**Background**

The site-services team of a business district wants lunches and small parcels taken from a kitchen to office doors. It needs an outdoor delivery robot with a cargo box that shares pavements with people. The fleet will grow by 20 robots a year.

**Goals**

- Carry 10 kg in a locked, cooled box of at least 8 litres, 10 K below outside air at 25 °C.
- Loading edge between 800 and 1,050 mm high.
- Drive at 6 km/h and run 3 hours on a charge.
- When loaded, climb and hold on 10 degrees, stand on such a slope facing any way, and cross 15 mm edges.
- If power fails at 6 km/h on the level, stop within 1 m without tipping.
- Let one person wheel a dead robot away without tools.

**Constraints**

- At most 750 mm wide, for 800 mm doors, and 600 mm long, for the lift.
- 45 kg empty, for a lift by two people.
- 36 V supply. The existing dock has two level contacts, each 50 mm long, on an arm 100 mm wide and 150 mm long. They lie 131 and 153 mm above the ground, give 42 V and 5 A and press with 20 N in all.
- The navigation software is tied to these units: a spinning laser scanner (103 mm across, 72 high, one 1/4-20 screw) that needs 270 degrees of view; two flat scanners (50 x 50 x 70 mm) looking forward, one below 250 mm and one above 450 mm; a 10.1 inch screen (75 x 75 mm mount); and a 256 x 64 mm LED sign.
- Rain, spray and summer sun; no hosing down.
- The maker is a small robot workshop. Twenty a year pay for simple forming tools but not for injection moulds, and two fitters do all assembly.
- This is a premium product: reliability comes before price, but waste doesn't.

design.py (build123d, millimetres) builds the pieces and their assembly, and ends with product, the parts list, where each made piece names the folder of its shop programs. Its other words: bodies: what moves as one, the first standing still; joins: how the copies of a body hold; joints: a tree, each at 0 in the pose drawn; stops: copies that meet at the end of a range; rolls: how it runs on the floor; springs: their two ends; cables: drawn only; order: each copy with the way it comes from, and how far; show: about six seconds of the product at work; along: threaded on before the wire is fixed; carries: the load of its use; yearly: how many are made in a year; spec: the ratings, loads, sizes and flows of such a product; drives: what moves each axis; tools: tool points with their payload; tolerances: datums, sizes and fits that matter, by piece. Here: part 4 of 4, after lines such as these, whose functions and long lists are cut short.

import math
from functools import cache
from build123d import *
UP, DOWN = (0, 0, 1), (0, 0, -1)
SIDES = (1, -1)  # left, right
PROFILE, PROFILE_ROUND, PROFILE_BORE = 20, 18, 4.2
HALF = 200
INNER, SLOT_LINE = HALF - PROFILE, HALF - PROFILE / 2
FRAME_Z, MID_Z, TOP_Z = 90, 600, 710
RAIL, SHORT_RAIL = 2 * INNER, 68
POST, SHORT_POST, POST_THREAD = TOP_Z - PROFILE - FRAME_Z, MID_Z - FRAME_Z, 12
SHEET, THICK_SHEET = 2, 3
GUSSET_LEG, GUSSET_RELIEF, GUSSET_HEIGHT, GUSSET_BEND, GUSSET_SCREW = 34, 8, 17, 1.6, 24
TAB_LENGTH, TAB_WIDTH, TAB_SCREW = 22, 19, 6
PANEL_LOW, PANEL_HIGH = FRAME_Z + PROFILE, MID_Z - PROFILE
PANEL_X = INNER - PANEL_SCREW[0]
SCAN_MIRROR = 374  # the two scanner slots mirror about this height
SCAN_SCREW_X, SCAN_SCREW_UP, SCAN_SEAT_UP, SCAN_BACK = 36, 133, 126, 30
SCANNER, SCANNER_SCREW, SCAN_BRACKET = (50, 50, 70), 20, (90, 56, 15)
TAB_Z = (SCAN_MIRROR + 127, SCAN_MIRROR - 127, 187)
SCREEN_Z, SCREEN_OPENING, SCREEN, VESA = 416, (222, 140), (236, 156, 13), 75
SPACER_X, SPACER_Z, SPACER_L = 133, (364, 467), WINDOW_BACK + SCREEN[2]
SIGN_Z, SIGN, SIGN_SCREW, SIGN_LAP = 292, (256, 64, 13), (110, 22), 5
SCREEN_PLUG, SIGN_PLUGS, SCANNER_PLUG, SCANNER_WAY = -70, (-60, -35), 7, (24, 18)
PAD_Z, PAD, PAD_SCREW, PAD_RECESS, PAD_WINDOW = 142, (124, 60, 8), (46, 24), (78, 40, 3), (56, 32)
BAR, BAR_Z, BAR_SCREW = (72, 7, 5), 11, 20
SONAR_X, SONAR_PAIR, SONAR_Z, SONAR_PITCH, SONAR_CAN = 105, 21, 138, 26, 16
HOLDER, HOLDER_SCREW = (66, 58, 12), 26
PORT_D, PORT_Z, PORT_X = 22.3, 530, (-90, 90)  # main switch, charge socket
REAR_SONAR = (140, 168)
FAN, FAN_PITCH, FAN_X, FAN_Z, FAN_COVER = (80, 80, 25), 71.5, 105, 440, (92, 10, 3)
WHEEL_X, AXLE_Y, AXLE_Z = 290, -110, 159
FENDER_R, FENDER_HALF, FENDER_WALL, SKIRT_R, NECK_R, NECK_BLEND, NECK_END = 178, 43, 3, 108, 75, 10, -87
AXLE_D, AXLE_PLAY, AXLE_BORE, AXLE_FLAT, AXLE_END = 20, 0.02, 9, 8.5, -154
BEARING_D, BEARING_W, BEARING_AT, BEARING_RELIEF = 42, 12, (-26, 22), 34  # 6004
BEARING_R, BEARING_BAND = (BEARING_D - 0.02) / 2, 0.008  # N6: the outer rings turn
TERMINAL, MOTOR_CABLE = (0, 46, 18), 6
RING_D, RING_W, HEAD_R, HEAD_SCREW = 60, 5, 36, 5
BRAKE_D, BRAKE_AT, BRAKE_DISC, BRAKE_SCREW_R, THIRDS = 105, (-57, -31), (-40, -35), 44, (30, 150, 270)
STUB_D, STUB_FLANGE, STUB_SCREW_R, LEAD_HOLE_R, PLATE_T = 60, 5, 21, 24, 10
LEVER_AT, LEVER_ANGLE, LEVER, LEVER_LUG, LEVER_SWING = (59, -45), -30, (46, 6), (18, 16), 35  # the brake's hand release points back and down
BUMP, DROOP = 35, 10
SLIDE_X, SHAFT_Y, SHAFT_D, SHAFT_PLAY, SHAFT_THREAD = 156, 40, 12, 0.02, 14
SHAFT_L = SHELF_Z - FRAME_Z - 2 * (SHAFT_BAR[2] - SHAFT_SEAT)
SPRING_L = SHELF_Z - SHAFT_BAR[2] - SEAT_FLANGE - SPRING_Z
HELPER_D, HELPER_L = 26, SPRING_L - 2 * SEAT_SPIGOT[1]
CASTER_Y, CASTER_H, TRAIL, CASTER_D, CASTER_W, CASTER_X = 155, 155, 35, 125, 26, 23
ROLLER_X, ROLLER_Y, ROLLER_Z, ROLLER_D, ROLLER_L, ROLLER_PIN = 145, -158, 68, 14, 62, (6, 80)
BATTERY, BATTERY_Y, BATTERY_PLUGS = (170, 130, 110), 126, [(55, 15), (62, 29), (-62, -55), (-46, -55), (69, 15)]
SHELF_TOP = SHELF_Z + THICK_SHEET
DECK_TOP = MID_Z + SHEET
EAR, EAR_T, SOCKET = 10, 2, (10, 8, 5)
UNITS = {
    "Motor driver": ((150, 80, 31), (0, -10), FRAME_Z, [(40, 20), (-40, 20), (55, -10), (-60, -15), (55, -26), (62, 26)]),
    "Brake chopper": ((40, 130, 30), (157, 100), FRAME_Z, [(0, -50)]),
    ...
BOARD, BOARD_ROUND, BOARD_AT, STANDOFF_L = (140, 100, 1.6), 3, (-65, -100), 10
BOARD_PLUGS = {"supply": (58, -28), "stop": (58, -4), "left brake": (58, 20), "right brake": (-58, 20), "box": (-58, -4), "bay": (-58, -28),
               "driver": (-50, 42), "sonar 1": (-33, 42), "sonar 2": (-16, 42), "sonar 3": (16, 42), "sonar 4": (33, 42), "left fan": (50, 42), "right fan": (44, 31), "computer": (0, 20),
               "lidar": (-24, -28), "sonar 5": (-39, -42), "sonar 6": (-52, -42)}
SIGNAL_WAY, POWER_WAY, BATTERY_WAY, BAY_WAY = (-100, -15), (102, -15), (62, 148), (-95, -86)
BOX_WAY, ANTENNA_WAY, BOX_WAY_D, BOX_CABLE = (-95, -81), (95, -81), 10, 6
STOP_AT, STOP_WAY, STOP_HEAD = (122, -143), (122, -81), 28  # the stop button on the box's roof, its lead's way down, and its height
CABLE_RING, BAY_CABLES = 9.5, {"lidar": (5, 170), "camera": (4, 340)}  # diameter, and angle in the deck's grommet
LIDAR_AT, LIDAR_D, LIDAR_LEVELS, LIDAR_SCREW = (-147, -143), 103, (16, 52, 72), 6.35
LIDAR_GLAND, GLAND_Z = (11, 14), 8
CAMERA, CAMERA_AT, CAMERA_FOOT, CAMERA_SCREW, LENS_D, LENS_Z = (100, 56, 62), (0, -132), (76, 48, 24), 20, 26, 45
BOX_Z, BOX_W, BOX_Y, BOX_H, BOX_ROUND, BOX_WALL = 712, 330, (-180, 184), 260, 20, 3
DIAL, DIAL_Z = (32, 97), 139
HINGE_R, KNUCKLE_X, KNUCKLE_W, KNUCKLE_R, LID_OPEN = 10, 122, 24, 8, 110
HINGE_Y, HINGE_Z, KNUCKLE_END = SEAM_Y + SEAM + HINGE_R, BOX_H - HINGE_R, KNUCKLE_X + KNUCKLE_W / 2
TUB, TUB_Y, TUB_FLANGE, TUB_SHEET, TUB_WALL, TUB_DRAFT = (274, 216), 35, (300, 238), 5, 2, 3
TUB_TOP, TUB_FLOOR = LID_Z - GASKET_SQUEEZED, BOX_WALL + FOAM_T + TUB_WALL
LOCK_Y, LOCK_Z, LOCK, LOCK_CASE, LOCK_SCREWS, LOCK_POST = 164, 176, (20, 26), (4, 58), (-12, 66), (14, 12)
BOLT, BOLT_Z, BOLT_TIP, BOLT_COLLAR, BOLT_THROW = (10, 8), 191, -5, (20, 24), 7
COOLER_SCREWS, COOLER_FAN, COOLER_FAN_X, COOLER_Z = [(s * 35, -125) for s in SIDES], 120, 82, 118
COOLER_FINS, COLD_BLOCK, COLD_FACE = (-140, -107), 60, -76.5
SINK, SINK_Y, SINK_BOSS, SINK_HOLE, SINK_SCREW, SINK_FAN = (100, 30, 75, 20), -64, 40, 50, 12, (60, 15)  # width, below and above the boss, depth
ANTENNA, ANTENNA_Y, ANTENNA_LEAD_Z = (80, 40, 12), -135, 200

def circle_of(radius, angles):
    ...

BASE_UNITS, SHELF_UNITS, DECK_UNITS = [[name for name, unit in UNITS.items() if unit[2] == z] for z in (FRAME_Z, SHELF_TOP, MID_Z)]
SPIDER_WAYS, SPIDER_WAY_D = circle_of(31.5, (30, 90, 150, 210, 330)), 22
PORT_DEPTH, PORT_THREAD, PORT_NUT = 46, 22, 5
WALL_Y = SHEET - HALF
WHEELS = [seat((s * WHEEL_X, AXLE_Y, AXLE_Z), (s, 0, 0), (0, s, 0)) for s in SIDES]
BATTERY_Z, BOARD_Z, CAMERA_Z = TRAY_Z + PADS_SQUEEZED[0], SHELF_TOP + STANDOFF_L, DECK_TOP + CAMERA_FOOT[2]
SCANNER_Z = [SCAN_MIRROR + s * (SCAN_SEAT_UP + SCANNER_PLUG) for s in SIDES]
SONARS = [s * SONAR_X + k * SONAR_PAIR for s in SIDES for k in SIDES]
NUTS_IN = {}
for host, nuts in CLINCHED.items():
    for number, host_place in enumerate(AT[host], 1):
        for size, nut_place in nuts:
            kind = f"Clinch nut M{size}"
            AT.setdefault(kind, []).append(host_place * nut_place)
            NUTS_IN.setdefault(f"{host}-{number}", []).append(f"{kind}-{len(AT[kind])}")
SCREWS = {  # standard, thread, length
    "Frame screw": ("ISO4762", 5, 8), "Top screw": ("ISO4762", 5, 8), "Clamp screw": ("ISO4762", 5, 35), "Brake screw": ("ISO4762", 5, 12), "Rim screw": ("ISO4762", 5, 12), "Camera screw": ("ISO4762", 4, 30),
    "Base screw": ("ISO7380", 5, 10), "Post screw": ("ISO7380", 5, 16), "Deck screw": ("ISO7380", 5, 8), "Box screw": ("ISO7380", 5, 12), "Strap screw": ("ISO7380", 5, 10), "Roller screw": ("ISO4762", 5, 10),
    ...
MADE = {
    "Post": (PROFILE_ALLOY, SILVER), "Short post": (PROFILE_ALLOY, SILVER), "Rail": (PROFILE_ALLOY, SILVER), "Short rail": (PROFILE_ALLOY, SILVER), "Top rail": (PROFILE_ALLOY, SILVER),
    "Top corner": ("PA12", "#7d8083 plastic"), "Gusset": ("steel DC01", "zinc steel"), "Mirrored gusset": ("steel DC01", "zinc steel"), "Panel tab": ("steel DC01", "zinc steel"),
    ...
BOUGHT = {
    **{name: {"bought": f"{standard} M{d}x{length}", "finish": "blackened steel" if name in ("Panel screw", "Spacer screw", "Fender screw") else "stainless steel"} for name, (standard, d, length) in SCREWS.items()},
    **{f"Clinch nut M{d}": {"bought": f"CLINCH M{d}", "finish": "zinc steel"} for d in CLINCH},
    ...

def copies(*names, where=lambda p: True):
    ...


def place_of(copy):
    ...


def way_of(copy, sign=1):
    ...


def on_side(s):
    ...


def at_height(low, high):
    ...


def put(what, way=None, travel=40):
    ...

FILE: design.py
def along_own(what, travel=40):
    """Steps for screws and the like, each coming along its own z."""
    ways = {copy: way_of(copy) for copy in what}
    return [put([copy for copy in what if ways[copy] == way], way, travel) for way in dict.fromkeys(ways.values())]


def drive(*names, where=lambda p: True):
    return [step for name in names for step in along_own(copies(name, where=where), SCREWS.get(name, (0, 0, 10))[2] + 2)]


def reach_in(where):
    """Frame screws that come in through the open wall beside their gusset."""
    steps = []
    for copy in copies("Frame screw", where=where):
        at = place_of(copy).position
        out = Vector(round(at.X / SLOT_LINE), 0, 0) if abs(at.X) > INNER else Vector(0, round(at.Y / SLOT_LINE), 0)
        steps.append({"put": [copy], "path": [[45 * v for v in way_of(copy)], list(out * 60)]})
    return steps


def group(name, steps, way, travel):
    return [{"group": name, "steps": steps}, put("@" + name, way, travel)]


def clinched(copy):
    """A sheet, and its nuts pressed in."""
    return [put(copy), *along_own(NUTS_IN[copy], 10)]


def fitted(what, way=None, travel=40):
    """Sheets that get their nuts aside. Without a way, each comes from outside its wall."""
    return [step for copy in what for step in group(copy.lower().replace("-", " ") + " with nuts", clinched(copy), way or way_of(copy, -1), travel)]


def gussets_at(where):
    return copies("Gusset", "Mirrored gusset", where=where)


def with_nuts(copy, length):
    """A profile, and its nuts slid in from the end."""
    back = place_of(copy).inverse()
    within = lambda p: max(abs(p.X), abs(p.Y)) < PROFILE / 2 and 0 < p.Z < length
    nuts = [nut for nut in copies("Slot nut") if within((back * place_of(nut) * Pos(0, 0, -3)).position)]
    return [put(copy), put(nuts, way_of(copy), length + 10)]


def profiles(what, length, way, travel):
    return [step for copy in what for step in group(copy.lower().replace("-", " ") + " with nuts", with_nuts(copy, length), way, travel)]


def wheel_steps(s):
    out, back, side = (s, 0, 0), (-s, 0, 0), on_side(s)
    one = lambda name: copies(name, where=side)
    keys, inner, outer, rims = one("Key"), one("Bearing inner ring"), one("Bearing outer ring"), one("Rim half")
    return [
        put(one("Axle")), put(one("Axle seal"), back, 15), put(one("Window bush"), UP, 15), put(keys[1], UP, 10),
        *group(f"stator {s:+}", [put(one("Stator carrier")), put(one("Encoder head"), back), *drive("Head screw", where=side), put(one("Stator"), out)], out, 60),
        *group(f"shell {s:+}", [put(one("Hub shell")), put([inner[1], outer[1]], back, 70), put(one("Magnet ring"), back, 50)], out, 70),
        *along_own(one("Hub plug"), 12), put(one("Wave washer"), back, 150),
        *group(f"cover {s:+}", [put(one("Hub cover")), put([inner[0], outer[0]], out, 20), put(one("Encoder ring"), out, 20), put(one("Lip seal"), back, 20), put(one("Cover seal"), out, 20)], back, 160),
        *drive("Cover screw", where=side), put(one("Brake body") + one("Brake disc") + one("Brake lever"), back, 140), put(keys[0], UP, 10), put(one("Brake stub"), back, 110), *drive("Brake screw", "Stub set screw", where=side),
        put(one("Fender plate"), back, 100), *drive("Plate screw", where=side), put(rims[0], out, 70), put(one("Tyre"), out, 80), put(rims[1], out, 50), *drive("Rim screw", where=side),
    ]


def carrier_steps(s):
    bushes = copies("Ball bush", where=on_side(s))
    return [put(copies("Wheel carrier", where=on_side(s))), put(bushes[:2], DOWN, 60), put(bushes[2:], UP, 60), put(copies("Spring seat", where=on_side(s))[0], UP, 80)]


def scanner_steps(k, s):
    return [*clinched(f"Scanner bracket-{k}"), put(f"Flat scanner-{k}", (0, 0, s)), *drive("Scanner screw", where=lambda p: (p.Z - SCAN_MIRROR) * s > 0)]


def sealed(panel, k):
    """A panel, and the seal stuck to its edge."""
    return [put(panel), put(f"Panel seal-{k}", way_of(panel), 10)]


FORWARD, BACK = (0, -1, 0), (0, 1, 0)
LOWER, TABBED = at_height(PANEL_LOW, PANEL_LOW + GUSSET_LEG), lambda p: any(abs(p.Z - z) < TAB_SCREW + 1 for z in TAB_Z)
ON_SHELF, UPPER = at_height(SHELF_TOP, SHELF_TOP + GUSSET_LEG), at_height(PANEL_HIGH - GUSSET_LEG, PANEL_HIGH)
IN_BAY = at_height(MID_Z, TOP_Z)
FRONT_STEPS = [
    *sealed("Front panel-1", 3), put(copies("Screen tape", "Sign tape"), BACK), put(copies("Screen window", "Sign window", "Display spacer"), BACK), *drive("Spacer screw", where=lambda p: p.Y < WALL_Y),
    *group("displays", [put("Display carrier-1"), put(copies("Screen", "Sign"), FORWARD), put("Sign cover-1", BACK), put(copies("Small grommet")[2:], BACK, 10), *drive("Screen screw", "Sign screw")], BACK, 40), *drive("Spacer screw", where=lambda p: p.Y > WALL_Y),
    *group("niche", [put("Scanner hood-1"), put("Scanner seal-1", DOWN, 25), *group("scanner 1", scanner_steps(1, 1), DOWN, 80),
                     {"put": copies("Lock nut", where=lambda p: p.Y < 0), "path": [[0, 0, 8], [0, -70, 0]]}, *drive("Hood screw")], BACK, 70),
    *group("scanner 2", scanner_steps(2, -1), BACK, 70),
    *drive("Bracket screw"), {**put("Hood sealant-1"), "in_place": "poured"},
    *group("fascia", [*clinched("Fascia shelf-1"), put(copies("Sonar holder"), DOWN), put("Pad cover-1", BACK, 90), *drive("Holder screw"), put(copies("Sonar"), BACK)], BACK, 90),
    *group("pad", [put("Charging pad-1"), put(copies("Charging bar"), FORWARD), *drive("Bar screw")], FORWARD, 20), *drive("Pad screw"),
]
SHELF_STEPS = [
    *clinched("Shelf-1"), put(copies("Shelf grommet"), UP, 10), put(copies(*SHELF_UNITS), UP), *drive("Unit screw", where=ON_SHELF), put(copies("Board standoff"), UP, 10), put("Control board-1", UP), *drive("Board screw"),
]
DECK_STEPS = [
    *clinched("Sensor deck-1"), put("Deck grommet-1", UP, 10), put(copies("Lidar", "Lidar window", "Lidar gland"), UP), *drive("Lidar screw"), put("Camera foot-1", UP), put("Camera-1", UP), *drive("Camera screw"), put("Camera lens-1", FORWARD, 10),
    put(["Box grommet-3", "Small grommet-2"], UP, 10), put(copies(*DECK_UNITS), DOWN), *drive("Unit screw", where=at_height(MID_Z - EAR_T, MID_Z)),
]
BOX_STEPS = [
    put("Box shell-1"), put(copies("Box insert"), DOWN, 15), put(copies("Lid insert")[2:], UP, 15),
    put("Stop button-1", UP, 60), {"put": copies("Panel nut")[-1:], "path": [[0, 0, -55], [0, 100, 0], [0, 0, 200]]}, {"put": ["Antenna-1"], "path": [[0, 0, -55], [0, 100, 0], [0, 0, 200]]},
    {"put": ["Cooler panel-1"], "path": [[0, 120, 0], [0, 0, 200]]}, {"put": ["Cooler-1"], "path": [[0, 100, 0], [0, 0, 280]]}, *drive("Cooler screw"),
    {"put": ["Front foam-1"], "path": [[0, 31, 0], [0, 0, 260]]}, put("Floor foam-1", UP, 260), {"put": ["Rear foam-1"], "path": [[0, -30, 0], [0, 0, 240]]},
    *[{"put": [f"Wall foam-{k}"], "path": [[-s * 40, 0, 0], [0, 3, 0], [0, 0, 240]]} for k, s in enumerate(SIDES, 1)], put(copies("Lid lock", "Lock bolt"), UP), *drive("Lock screw"),
]
TOP_STEPS = [
    put("Top deck-1"), put([*copies("Box grommet")[:2], "Small grommet-1"], UP, 10), *profiles(["Top rail-2"], RAIL, (1, 0, 0), 30), *profiles(["Top rail-4"], RAIL, (-1, 0, 0), 30),
    *group("top front", [*with_nuts("Top rail-1", RAIL), put("Top corner-1", (1, 0, 0), 20), put("Top corner-4", (-1, 0, 0), 20)], FORWARD, 30),
    *group("top rear", [*with_nuts("Top rail-3", RAIL), put("Top corner-2", (1, 0, 0), 20), put("Top corner-3", (-1, 0, 0), 20)], BACK, 30),
    *drive("Top screw"), *fitted(gussets_at(IN_BAY), DOWN), *drive("Frame screw", where=at_height(TOP_Z - PROFILE - SHEET, TOP_Z)),
    put("Bay strut-1", DOWN), put("Strut screw-1", UP, 15), *group("box", BOX_STEPS, UP, 20), *drive("Box screw"),
]
LID_STEPS = [put("Lid-1"), put(copies("Lid insert")[:2], DOWN, 15), *group("lid plate", [put("Lid plate-1"), put("Floor foam-2", UP), put("Lid gasket-1", DOWN)], DOWN, 40), *drive("Lid screw"),
             put("Lid keeper-1", DOWN, 15), *drive("Keeper screw")]
ORDER = [
    put("Base plate-1"), *profiles(copies("Rail", where=at_height(0, PANEL_LOW)), RAIL, UP, 30), *profiles(copies("Short rail"), SHORT_RAIL, UP, 30), *drive("Base screw"),
    *profiles(copies("Post"), POST, UP, 40), *profiles(["Short post-1"], SHORT_POST, UP, 40), *drive("Post screw"),
    *fitted(gussets_at(LOWER), UP), *drive("Frame screw", where=LOWER), *fitted(copies("Panel tab")), *drive("Frame screw", where=TABBED),
    *fitted(["Caster bridge-1"], UP, 100), *drive("Bridge screw"), put(copies("Caster plate", "Caster fork", "Caster wheel"), DOWN, 100), *drive("Caster screw"),
    put(copies(*BASE_UNITS), UP), *drive("Unit screw", where=at_height(0, PANEL_LOW)), put("Battery tray-1", UP), put("Tray pad-1", UP), put("Battery-1", UP),
    *group("strap", [put("Battery strap-1"), put("Battery pad-1", DOWN)], UP, 130), *drive("Strap screw"),
    put(copies("Shaft bar")[:2], UP), put(copies("Guide shaft"), UP), *drive("Shaft screw", where=at_height(0, FRAME_Z)), put(copies("Droop stop"), UP, SHAFT_L),
    put(copies("Roller bracket"), DOWN), *drive("Roller screw"), put(copies("Kerb roller"), DOWN), *along_own(copies("Roller pin"), 100),
    *[step for s in SIDES for step in group(f"carrier {s:+}", carrier_steps(s), UP, SHAFT_L)],
    put(copies("Wheel spring"), UP, 120), put(copies("Bump stop"), UP, 15),
    *[step for k in (1, 2) for step in group(f"spring head {k}", [put(f"Shaft bar-{k + 2}"), put(f"Spring seat-{k + 2}", DOWN, 10), put(f"Helper spring-{k}", DOWN, 20)], UP, 120)],
    *group("electronics", SHELF_STEPS, UP, 400), *drive("Shaft screw", where=ON_SHELF), *fitted(gussets_at(ON_SHELF), UP), *drive("Frame screw", where=ON_SHELF),
    *fitted(gussets_at(UPPER), UP, 150), *reach_in(at_height(PANEL_HIGH - GUSSET_LEG, PANEL_HIGH - GUSSET_SCREW)),
    *profiles(copies("Rail", where=at_height(PANEL_HIGH, MID_Z)), RAIL, UP, 120), *reach_in(at_height(PANEL_HIGH - SHEET, PANEL_HIGH)),
    *group("sensor bay", DECK_STEPS, UP, 220), *drive("Deck screw"),
    *group("top frame", TOP_STEPS, UP, 150), {"put": ["Strut screw-2"], "path": [[0, 0, -140], [0, -200, 0]]},
    *reach_in(at_height(MID_Z, TOP_Z - PROFILE - GUSSET_SCREW)), *along_own(copies("Band panel")), *drive("Panel screw", where=IN_BAY),
    *[step for k, s in enumerate(SIDES, 1) for step in group(f"side {k}", sealed(f"Side panel-{k}", k), (s, 0, 0), 40)], *drive("Panel screw", where=lambda p: abs(p.X) > PANEL_X + 1 and not IN_BAY(p)),
    *[step for k, s in enumerate(SIDES, 1) for step in (*group(f"wheel {s:+}", wheel_steps(s), (s, 0, 0), 100), {"put": [f"Clamp cap-{k}"], "path": [[0, 0, -10], [-s * 60, 0, 0], [0, -160, 0]]},
                                                       *along_own(copies("Clamp screw", where=on_side(s)), 100))],
    *group("front", FRONT_STEPS, FORWARD, 100),
    *group("rear", [*sealed("Rear panel-1", 4), put(copies("Fan", "Speaker"), FORWARD), put(copies("Fan cover"), BACK), *drive("Fan screw", "Speaker screw"), put(copies("Lock nut", where=lambda p: p.Y > 0), FORWARD, 15),
                    put(copies("Main switch", "Charge socket", "Rear sonar"), BACK, 60), put(copies("Panel nut")[:-1], FORWARD, 60)], BACK, 70),
    *drive("Panel screw", where=lambda p: abs(p.X) < PANEL_X + 1 and not IN_BAY(p)),
    put(copies("Fender"), UP, 200), *drive("Fender screw"),
    *group("liner", [put("Box liner-1"), put("Liner rim-1", DOWN, 200), put("Sink grommet-1", FORWARD, 15)], UP, 260), *drive("Liner screw"),
    *[{"put": copies(name), "path": [[0, 80, 0], [0, 0, 200]]} for name in ("Cold sink", "Sink screw")],
    {"group": "lid", "steps": LID_STEPS}, {**put("@lid", UP, 80), "aside": {"Lock bolt-1": [BOLT_THROW, 0, 0]}},
    *[put([f"Lid pin-{k}", f"Hinge barrel-{k}"], (s, 0, 0), 60) for k, s in enumerate(SIDES, 1)],
]

ON_AXLE = ("Wheel carrier", "Ball bush", "Wave washer", "Clamp cap", "Clamp screw", "Axle", "Axle seal", "Window bush", "Key", "Stator carrier", "Stator", "Encoder head", "Head screw", "Bearing inner ring",
           "Brake body", "Brake screw", "Brake stub", "Stub set screw", "Fender plate", "Plate screw", "Fender", "Fender screw")
ON_WHEEL = ("Hub shell", "Hub plug", "Magnet ring", "Hub cover", "Cover screw", "Cover seal", "Lip seal", "Encoder ring", "Bearing outer ring", "Brake disc", "Rim half", "Rim screw", "Tyre")
HANDS = [("left", 1, 1), ("right", -1, 2)]  # name, side, number of its copies
BODIES = {"body": ["Base plate-1"], "caster fork": ["Caster fork-1"], "bolt": ["Lock bolt-1"],
          "lid": [*copies("Lid", "Lid plate", "Lid screw", "Lid gasket", "Lid keeper", "Keeper screw", "Hinge barrel"), *copies("Lid insert")[:2], "Floor foam-2"]}
JOINS = [
    *[[nut, sheet, "press"] for sheet, nuts in NUTS_IN.items() for nut in nuts],
    # Inserts are melted in; the pins and the inserts hold by knurls that aren't drawn
    *[[insert, "Box shell-1", "press"] for insert in copies("Box insert")], *[[insert, host, "press"] for insert, host in zip(copies("Lid insert"), ["Lid-1"] * 2 + ["Box shell-1"] * 2)],
    *[[f"Top corner-{k + 1}", f"Top rail-{(k + step) % 4 + 1}", "glue"] for k in range(4) for step in (0, 1)],
    *[[f"{name} tape-1", face, "glue"] for name in ("Screen", "Sign") for face in ("Front panel-1", f"{name} window-1")], ["Battery pad-1", "Battery strap-1", "glue"], ["Tray pad-1", "Battery tray-1", "glue"],
    *[[f"Sonar-{k + 1}", f"Sonar holder-{k // 2 + 1}", "glue"] for k in range(4)], *[[f"{ring}-{k + 1}", f"Guide shaft-{k + 1}", "press"] for ring in ("Droop stop", "Bump stop") for k in range(4)],
    *[["Hood sealant-1", face, "glue"] for face in ("Scanner hood-1", "Front panel-1")], ["Scanner seal-1", "Scanner hood-1", "press"], *[[seal, panel, "glue"] for seal, panel in zip(copies("Panel seal"), copies("Side panel", "Front panel", "Rear panel"))],
    *[[copy, "Box shell-1", "glue"] for copy in [*copies("Cooler panel", "Antenna", "Wall foam", "Front foam", "Rear foam"), "Floor foam-1"]], ["Liner rim-1", "Box liner-1", "glue"],
    *[[copy, "Lid plate-1", "glue"] for copy in ("Floor foam-2", "Lid gasket-1")], *[[pin, "Box shell-1", "press"] for pin in copies("Lid pin")], *[[barrel, "Lid-1", "press"] for barrel in copies("Hinge barrel")],
]
JOINTS = [
    {"name": "caster swivel", "type": "hinge", "on": "body", "moves": "caster fork", "at": [0, CASTER_Y, CASTER_H], "axis": list(UP)},
    {"name": "lid latch", "type": "slide", "on": "body", "moves": "bolt", "at": [0, LOCK_Y, BOX_Z + BOLT_Z], "axis": [1, 0, 0], "range": [0, BOLT_THROW]},
    # The two torque hinges hold 1.2 Nm: the lid's weight asks 1.1 at most, and a wind of 8 m/s on the open lid 0.55.
    {"name": "lid", "type": "hinge", "on": "body", "moves": "lid", "at": [0, HINGE_Y, BOX_Z + HINGE_Z], "axis": [1, 0, 0], "range": [0, LID_OPEN], "after": {"lid latch": BOLT_THROW}, "holds_by": ["Lid pin-1", "Hinge barrel-1"]},
]
STOPS = [{"joint": "lid", "at": 0, "between": ["Lid keeper-1", "Lid lock-1"]}, {"joint": "lid", "at": LID_OPEN, "between": ["Lid-1", "Box shell-1"]},
         *[{"joint": "lid latch", "at": end, "between": ["Lock bolt-1", "Lid lock-1"]} for end in (0, BOLT_THROW)]]
SPRINGS, DRIVES = [], [{"joint": "lid latch", "by": ["Lid lock-1", "Lock bolt-1"], "rated": 10, "peak": 10, "speed": 70}]
for hand, s, n in HANDS:
    side, carrier = on_side(s), f"{hand} carrier"
    BODIES |= {carrier: [*copies(*ON_AXLE, where=side), f"Spring seat-{n}"], f"{hand} wheel": copies(*ON_WHEEL, where=side), f"{hand} lever": [f"Brake lever-{n}"],
               f"{hand} caster wheel": [f"Caster wheel-{n}"], f"{hand} roller": [f"Kerb roller-{n}"]}
    lever, foot, release = Plane(place_of(f"Brake lever-{n}")), place_of(f"Wheel spring-{n}").position, [f"Brake lever-{n}", f"Brake body-{n}"]
    JOINTS += [
        {"name": f"{hand} slide", "type": "slide", "on": "body", "moves": carrier, "at": [s * SLIDE_X, AXLE_Y, AXLE_Z], "axis": list(UP), "range": [-DROOP, BUMP]},
        {"name": f"{hand} wheel", "type": "hinge", "on": carrier, "moves": f"{hand} wheel", "at": [s * WHEEL_X, AXLE_Y, AXLE_Z], "axis": [1, 0, 0]},
        {"name": f"{hand} brake release", "type": "hinge", "on": carrier, "moves": f"{hand} lever", "at": list(lever.origin), "axis": list(lever.y_dir), "range": [0, LEVER_SWING], "holds_by": release},
        {"name": f"{hand} caster wheel", "type": "hinge", "on": "caster fork", "moves": f"{hand} caster wheel", "at": [s * CASTER_X, CASTER_Y + TRAIL, CASTER_D / 2], "axis": [1, 0, 0]},
        {"name": f"{hand} roller", "type": "hinge", "on": "body", "moves": f"{hand} roller", "at": [s * ROLLER_X, ROLLER_Y, ROLLER_Z], "axis": [1, 0, 0]},
    ]
    STOPS += [{"joint": f"{hand} slide", "at": end, "between": [f"Wheel carrier-{n}", f"{ring}-{2 * n}"]} for end, ring in ((BUMP, "Bump stop"), (-DROOP, "Droop stop"))]
    STOPS += [{"joint": f"{hand} brake release", "at": end, "between": release} for end in (0, LEVER_SWING)]
    SPRINGS += [{"copy": f"Wheel spring-{n}", "from": [carrier, list(foot)], "to": ["body", list(foot + (0, 0, SPRING_L))]}]
    # The cellular buffer is no coil and has no preload: it gives 350 N at full bump, and below the ride height it hangs from its upper seat
    foot = place_of(f"Helper spring-{n}").position
    SPRINGS += [{"copy": f"Helper spring-{n}", "from": [carrier, list(foot)], "to": ["body", list(foot + (0, 0, HELPER_L))]}]
    # 61 kg up 10 degrees ask 9.2 Nm of each wheel, and 11.6 while gaining 0.5 m/s2; 600 degrees a second are 6 km/h.
    DRIVES += [{"joint": f"{hand} wheel", "by": [f"Stator-{n}", f"Magnet ring-{n}"], "rated": 11, "peak": 25, "speed": 600, "brake": True}]
    JOINS += [
        # The rim's screws squeeze the beads between its halves
        *[[f"Tyre-{n}", rim, "press"] for rim in copies("Rim half", where=side)],
        *[[bush, f"Wheel carrier-{n}", "glue"] for bush in copies("Ball bush", where=side)], *[[key, f"Axle-{n}", "press"] for key in copies("Key", where=side)],
        [f"Spring seat-{n + 2}", f"Shaft bar-{n + 2}", "glue"], [f"Helper spring-{n}", f"Spring seat-{n + 2}", "glue"],
        # The outer rings are pressed in with retaining compound, which holds them when the aluminium is warm.
        *[[ring, f"{housing}-{n}", "press"] for ring, housing in zip(copies("Bearing outer ring", where=side), ("Hub cover", "Hub shell"))],
        *[[f"{a}-{n}", f"{b}-{n}", how] for a, b, how in (("Stator carrier", "Axle", "press"), ("Stator", "Stator carrier", "glue"), ("Magnet ring", "Hub shell", "glue"), ("Encoder ring", "Hub cover", "glue"),
                                                         ("Lip seal", "Hub cover", "press"), ("Wave washer", "Axle", "press"), ("Spring seat", "Wheel carrier", "glue"), ("Axle seal", "Axle", "press"), ("Window bush", "Axle", "press"),
                                                         ("Roller pin", "Roller bracket", "press"))],
    ]


# ---------------------------------------------------------------- cables
# 36 V, 30 A, in single cores of 6 mm2, out and return: battery, fuse block, main switch; then first and second contactor in series to the motor driver; three fused branches go to the converters.
#   The precharge unit fills the driver through its resistor, which two cores of 2.5 mm2 lay across the second contactor's studs, and then lets that contactor close. The brake chopper, on the driver's bus, takes what a full or cold battery refuses (150 W down 10 degrees).
#   The motors give 1.3 Nm/A: 8.5 A rated, 19 A at their peak of 25 Nm. The driver draws 25 A from the battery at most.
#   The charging bars (through the battery's own blocking switch) and the rear socket go to the battery's charge inlets, 42 V 5 A.
# 19 V, 5 A: computer. Its ports feed and read both flat scanners and the camera (PoE), the screen and the inertial unit (USB), read the lidar's box and the router, and drive the speaker.
# 12 V, 15 A, in single cores of 2.5 mm2: control board, and from it both brakes (0.9 A each), the safety relay, the lidar's box, router, fans, cooler and lid latch. Its 5 V regulator feeds the six sonars.
# 5 V, 5 A: sign.
# Each motor's phases (3 x 1.5 mm2, PTFE), Hall sensors and encoder share one cable through the axle to the driver, which the board commands over RS-485.
# The stop button's two channels work the safety relay. It calls for a controlled stop, and after its delay drops both contactors and the brakes' supply.
# Each brake's lead carries its coil and its lever's switch; the box's cable carries cooler, latch and lid switch, and branches at the cooler. With a lever or the lid open, the board lets no drive run.
# The antenna lies under the box's plastic roof; its leads run in one sleeve to the router.

def run(body, points, d):
    """Points and directions along straights that are joined by bends of a little over three diameters."""
    points = [Vector(p) for p in points]
    ways = [(b - a).normalized() for a, b in zip(points, points[1:])]
    marks = [(points[0], ways[0])]
    for corner, before, after in zip(points[1:], ways, ways[1:]):
        reach = 3.2 * d * math.tan(math.radians(before.get_angle(after)) / 2)
        marks += [(corner - before * reach, before), (corner + after * reach, after)]
    return [[body, [round(v, 2) for v in p], [round(v, 3) for v in way]] for p, way in [*marks, (points[-1], ways[-1])]]


def cable(d, colour, *points, carried=None):
    """carried: the body and the points of a first stretch that moves."""
    return {"d": d, "finish": f"{colour} rubber", "through": (run(*carried, d) if carried else []) + (run("body", points, d) if points else [])}


def port(name, k):
    size, (x, y), z, sockets = UNITS[name]
    way = -1 if name in DECK_UNITS else 1
    return x + way * sockets[k][0], y + sockets[k][1], z + way * (size[2] + SOCKET[2])


def plug(name):
    return BOARD_AT[0] + BOARD_PLUGS[name][0], BOARD_AT[1] + BOARD_PLUGS[name][1], BOARD_Z + BOARD[2]


def battery_port(k):
    return BATTERY_PLUGS[k][0], BATTERY_Y + BATTERY_PLUGS[k][1], BATTERY_Z + BATTERY[2] + SOCKET[2]


def beside(end, x):
    """For a core that shares its socket or stud with another."""
    return end[0] + x, *end[1:]


def down_to(end, z):
    return (*end[:2], z), end


def arch(start, end, z):
    return start, (*start[:2], z), *down_to(end, z)


def through(way, angle, z0, z1):
    """Up or down through a grommet, beside the others."""
    (x, y), = circle_of(CABLE_RING, [angle])
    return (way[0] + x, way[1] + y, z0), (way[0] + x, way[1] + y, z1)


def from_wall(x, y, z, inward):
    return (x, y, z), (x, y + inward, z)


def on_wheel(n, *points):
    return [(WHEELS[n - 1] * Pos(p)).position for p in points]


DISPLAY_Y, SCANNER_Y, SONAR_Y = WALL_Y + SPACER_L + SOCKET[2], WALL_Y + SCAN_BACK + SCANNER[1] / 2 + SOCKET[2], WALL_Y + HOLDER[2] + 1.6 + SOCKET[2]
PORT_Y, SIDE_WAY = HALF - PORT_DEPTH, 187  # leads rise between shelf and side panel
CABLES = [
    cable(5, "red", *arch(battery_port(0), port("Fuse block", 4), 385)),
    cable(5, "black", *arch(battery_port(4), port("Fuse block", 5), 395)),
    *[cable(5, "red", *from_wall(s * 4 - PORT_X[0], PORT_Y, PORT_Z, -25), *down_to(port("Fuse block", k), PORT_Z)) for k, s in enumerate(SIDES)],
    cable(5, "red", *arch(port("Fuse block", 2), port("First contactor", 0), 400)),
    cable(5, "red", *arch(port("First contactor", 1), port("Second contactor", 0), 395)),
    cable(5, "red", *arch(port("Second contactor", 1), through(POWER_WAY, 90, 0, 205)[1], 395), *down_to(port("Motor driver", 2), 205)),
    cable(5, "black", *arch(port("Fuse block", 3), through(POWER_WAY, 270, 0, 205)[1], 408), *down_to(port("Motor driver", 4), 205)),
    cable(6, "red", *arch(port("Motor driver", 5), port("Brake chopper", 0), 150)),
    cable(4, "red", *arch(port("Fuse block", 6), port("Converter 19 V", 0), 370)),
    cable(4, "red", *arch(port("Fuse block", 7), port("Converter 5 V", 0), 378)),
    cable(5, "red", *arch(port("Fuse block", 8), port("Converter 12 V", 0), 410)),
    cable(4, "red", *arch(port("Converter 19 V", 1), port("Computer", 10), 392)),
    *[cable(3.5, colour, *arch(*[(x, y + 2 * s, z) for x, y, z in (port("Converter 12 V", 1), plug("supply"))], 372)) for s, colour in zip(SIDES, ("black", "red"))],
    cable(4, "red", *from_wall(SIGN_PLUGS[0], DISPLAY_Y, SIGN_Z, 40), *through(SIGNAL_WAY, 315, SIGN_Z, 385), *down_to(port("Converter 5 V", 1), 385)),
    cable(4, "orange", *from_wall(-PORT_X[1], PORT_Y, PORT_Z, -25), (-PORT_X[1], PORT_Y - 25, 490), *down_to(battery_port(1), 490)),
    *[cable(3, colour, (-s * BAR_SCREW, WALL_Y - 0.3, PAD_Z + s * BAR_Z), (-s * BAR_SCREW, 36, PAD_Z + s * BAR_Z), (-s * BAR_SCREW, 36, 297 + 4 * s), *down_to(battery_port(k), 297 + 4 * s))
      for s, k, colour in ((1, 2, "orange"), (-1, 3, "black"))],
    cable(4, "yellow", *[(*STOP_AT, BOX_Z + z) for z in (BOX_H - PORT_DEPTH, ANTENNA_LEAD_Z)], (*STOP_WAY, BOX_Z + ANTENNA_LEAD_Z), (*STOP_WAY, 470), *down_to(port("Safety relay", 1), 470)),
    cable(4, "yellow", *arch(port("Safety relay", 0), plug("stop"), 425)),
    cable(3, "yellow", *arch(port("Safety relay", 2), port("First contactor", 2), 425)),
    cable(3, "yellow", *arch(port("Safety relay", 3), port("Precharge unit", 0), 418)),
    cable(4, "yellow", *arch(port("Precharge unit", 1), port("Second contactor", 2), 432)),
    *[cable(3.5, "red", *arch(beside(port("Precharge unit", 2), 2 * s), beside(port("Second contactor", k), 4.3), 446)) for k, s in enumerate(SIDES)],
    cable(4, "grey", *arch(plug("driver"), through(SIGNAL_WAY, 270, 0, 215)[1], 365), *down_to(port("Motor driver", 3), 215)),
    *[cable(3, "grey", *from_wall(x, SONAR_Y, SONAR_Z, 17), *through(SIGNAL_WAY, angle, SONAR_Z, z), *down_to(plug(f"sonar {k}"), z))
      for k, x, angle, z in zip((4, 3, 1, 2), SONARS, (0, 45, 180, 225), (372, 377, 372, 360))],
    *[cable(3, "grey", *from_wall(s * REAR_SONAR[0], PORT_Y, REAR_SONAR[1], -50), *[(s * SIDE_WAY, PORT_Y - 50, z) for z in (REAR_SONAR[1], 462)], *down_to(plug(f"sonar {4 + n}"), 462)) for _, s, n in HANDS],
    *[cable(3, "black", *from_wall(s * FAN_X, WALL_Y * -1 - FAN[2], FAN_Z, -20), *down_to(plug(f"{hand} fan"), FAN_Z)) for hand, s, _ in HANDS],
    cable(3, "black", *from_wall(0, -WALL_Y - 22, FAN_Z, -40), *down_to(port("Computer", 9), FAN_Z)),
    cable(4, "blue", *arch(plug("computer"), port("Computer", 7), 400)),
    cable(3, "blue", *arch(port("Inertial unit", 0), port("Computer", 8), 390)),
    cable(4, "blue", *from_wall(SCREEN_PLUG, DISPLAY_Y, SCREEN_Z, 30), *down_to(port("Computer", 5), SCREEN_Z)),
    cable(4, "blue", *from_wall(SIGN_PLUGS[1], DISPLAY_Y, SIGN_Z, 60), *through(SIGNAL_WAY, 90, SIGN_Z, 398), *down_to(port("Computer", 4), 398)),
    cable(4, "blue", *from_wall(0, SCANNER_Y, SCANNER_Z[0], 45), *down_to(port("Computer", 6), SCANNER_Z[0])),
    cable(4, "blue", *from_wall(0, SCANNER_Y, SCANNER_Z[1], 40), *through(SIGNAL_WAY, 135, SCANNER_Z[1], 405), *down_to(port("Computer", 3), 405)),
    cable(BAY_CABLES["lidar"][0], "black", *from_wall(LIDAR_AT[0], LIDAR_AT[1] + LIDAR_D / 2, DECK_TOP + GLAND_Z, 32), (LIDAR_AT[0], LIDAR_AT[1] + LIDAR_D / 2 + 32, 646), *through(BAY_WAY, BAY_CABLES["lidar"][1], 646, 530), *down_to(port("Lidar box", 0), 530)),
    cable(4, "blue", *arch(port("Lidar box", 1), port("Computer", 0), 470)),
    cable(4, "red", *arch(port("Lidar box", 2), plug("lidar"), 485)),
    cable(BAY_CABLES["camera"][0], "black", *from_wall(CAMERA_AT[0] - 30, CAMERA_AT[1] + CAMERA[1] / 2 + SOCKET[2], CAMERA_Z + 24, 20), *through(BAY_WAY, BAY_CABLES["camera"][1], CAMERA_Z + 24, 490), *down_to(port("Computer", 2), 490)),
    cable(4, "blue", *arch(port("Router", 1), port("Computer", 1), 480)),
    cable(4, "red", *arch(port("Router", 2), plug("bay"), 448)),
    cable(BOX_CABLE, "black", *[(x, y, BOX_Z + z) for x, y, z in ((ANTENNA[0] / 2, ANTENNA_Y, BOX_H - BOX_WALL - ANTENNA[2] / 2), (ANTENNA_WAY[0], ANTENNA_Y, BOX_H - BOX_WALL - ANTENNA[2] / 2),
                                                                 (ANTENNA_WAY[0], ANTENNA_Y, ANTENNA_LEAD_Z), (*ANTENNA_WAY, ANTENNA_LEAD_Z))], (*ANTENNA_WAY, 505), *down_to(port("Router", 0), 505)),
    cable(BOX_CABLE, "black", plug("box"), (*plug("box")[:2], 380), (*BOX_WAY, 430), (*BOX_WAY, BOX_Z + COOLER_Z), (-COLD_BLOCK / 2, BOX_WAY[1], BOX_Z + COOLER_Z)),
    cable(3, "black", (0, BOX_Y[0] + BOX_WALL + 6, BOX_Z + DIAL_Z), (0, COOLER_FINS[0], BOX_Z + DIAL_Z)),
    cable(2, "black", *[(0, y, BOX_Z + COOLER_Z - (SINK_BOSS + SINK_HOLE) / 4) for y in (SINK_Y, COLD_FACE)]),
    cable(3, "black", (30, 157, BOX_Z + LOCK_Z), *[(x, y, BOX_Z + 160) for x, y in ((30, 157), (-139.7, 157), (-139.7, BOX_WAY[1]), (0, BOX_WAY[1]))], (0, BOX_WAY[1], BOX_Z + COOLER_Z + COLD_BLOCK / 2)),
]

for hand, s, n in HANDS:
    carrier, driver = f"{hand} carrier", port("Motor driver", n - 1)
    CABLES += [
        cable(MOTOR_CABLE, "black", (driver[0], driver[1] - 35, AXLE_Z + 15), *down_to(driver, AXLE_Z + 15), carried=(carrier, on_wheel(n, TERMINAL, (0, 0, -8), (0, 0, AXLE_END - 10)))),
        cable(2, "grey", carried=(carrier, on_wheel(n, (9, -HEAD_R, -4), (*SPIDER_WAYS[-1], -4), (*SPIDER_WAYS[-1], TERMINAL[2]), (30, 25, TERMINAL[2]), (8, TERMINAL[1], TERMINAL[2])))),
        cable(4, "grey", (s * SIDE_WAY, -20, 260), (s * SIDE_WAY, 40, 260), (s * SIDE_WAY, 40, 455), *down_to(plug(f"{hand} brake"), 455),
              carried=(carrier, on_wheel(n, (0, LEAD_HOLE_R, BRAKE_AT[0]), (0, LEAD_HOLE_R, SIDE_WAY - WHEEL_X), (0, LEAD_HOLE_R + 20, SIDE_WAY - WHEEL_X)))),
    ]

product = {
    "name": "Outdoor delivery robot with cargo box",
    "yearly": 20,
    "pieces": {**{name: {"folder": name.lower().replace(" ", "_"), "material": material, "finish": finish} for name, (material, finish) in MADE.items()},
               "Bump stop": dict(zip(("folder", "material", "finish"), ("droop_stop", *MADE["Droop stop"]))), **BOUGHT},
    "tolerances": {name: {"features": [{"at": [BEARING_R, 0, z + BEARING_W / 2], "size": [-BEARING_BAND, BEARING_BAND], "ra": 0.8}]} for name, z in zip(("Hub cover", "Hub shell"), BEARING_AT)},
    "bodies": BODIES,
    "joins": JOINS,
    "joints": JOINTS,
    "stops": STOPS,
    "springs": SPRINGS,
    "drives": DRIVES,
    "tools": [{"on": "Box liner-1", "at": [0, TUB_Y, BOX_Z + (TUB_TOP + TUB_FLOOR) / 2], "payload_kg": 10}],
    "rolls": {"along": list(FORWARD), "wheels": [[f"{hand} {wheel}", f"{piece}-{n}"] for wheel, piece in (("wheel", "Tyre"), ("caster wheel", "Caster wheel")) for hand, _, n in HANDS]},
    "cables": CABLES,
    "order": ORDER,
    "show": [
        {"move": {"roll": 700}, "seconds": 2},
        {"move": {"left slide": BUMP}, "seconds": 0.3}, {"move": {"left slide": 0, "right slide": BUMP}, "seconds": 0.3}, {"move": {"right slide": 0}, "seconds": 0.3},
        {"move": {"lid latch": BOLT_THROW}, "seconds": 0.2}, {"move": {"lid": LID_OPEN}, "seconds": 1.2}, {"move": {"lid": 0}, "seconds": 1}, {"move": {"lid latch": 0}, "seconds": 0.2},
        {"move": {"caster swivel": 180}, "seconds": 0.6}, {"move": {"roll": 0}, "seconds": 1.5},
    ],
    "carries": [{"on": ["Box liner-1"], "newtons": 100}],
    # With 10 kg in the box it tips forward at 12.7 degrees, that is at 130 N of braking on the level and 128 on 10 degrees. Both brakes give 107 N, so a power cut stops it upright, from 6 km/h in 0.8 m;
    # they hold it fully laden on 10 degrees. The driver brakes with no more than they do. Beyond 5 degrees downhill the controller keeps to 2 km/h; it takes no step down of over 30 mm, and turns round rather than backing down a slope.
    "spec": {"grams": 45000, "size": [2 * (WHEEL_X + FENDER_HALF), None, BOX_Z + BOX_H + STOP_HEAD], "volts": 36, "run_hours": 3},
}
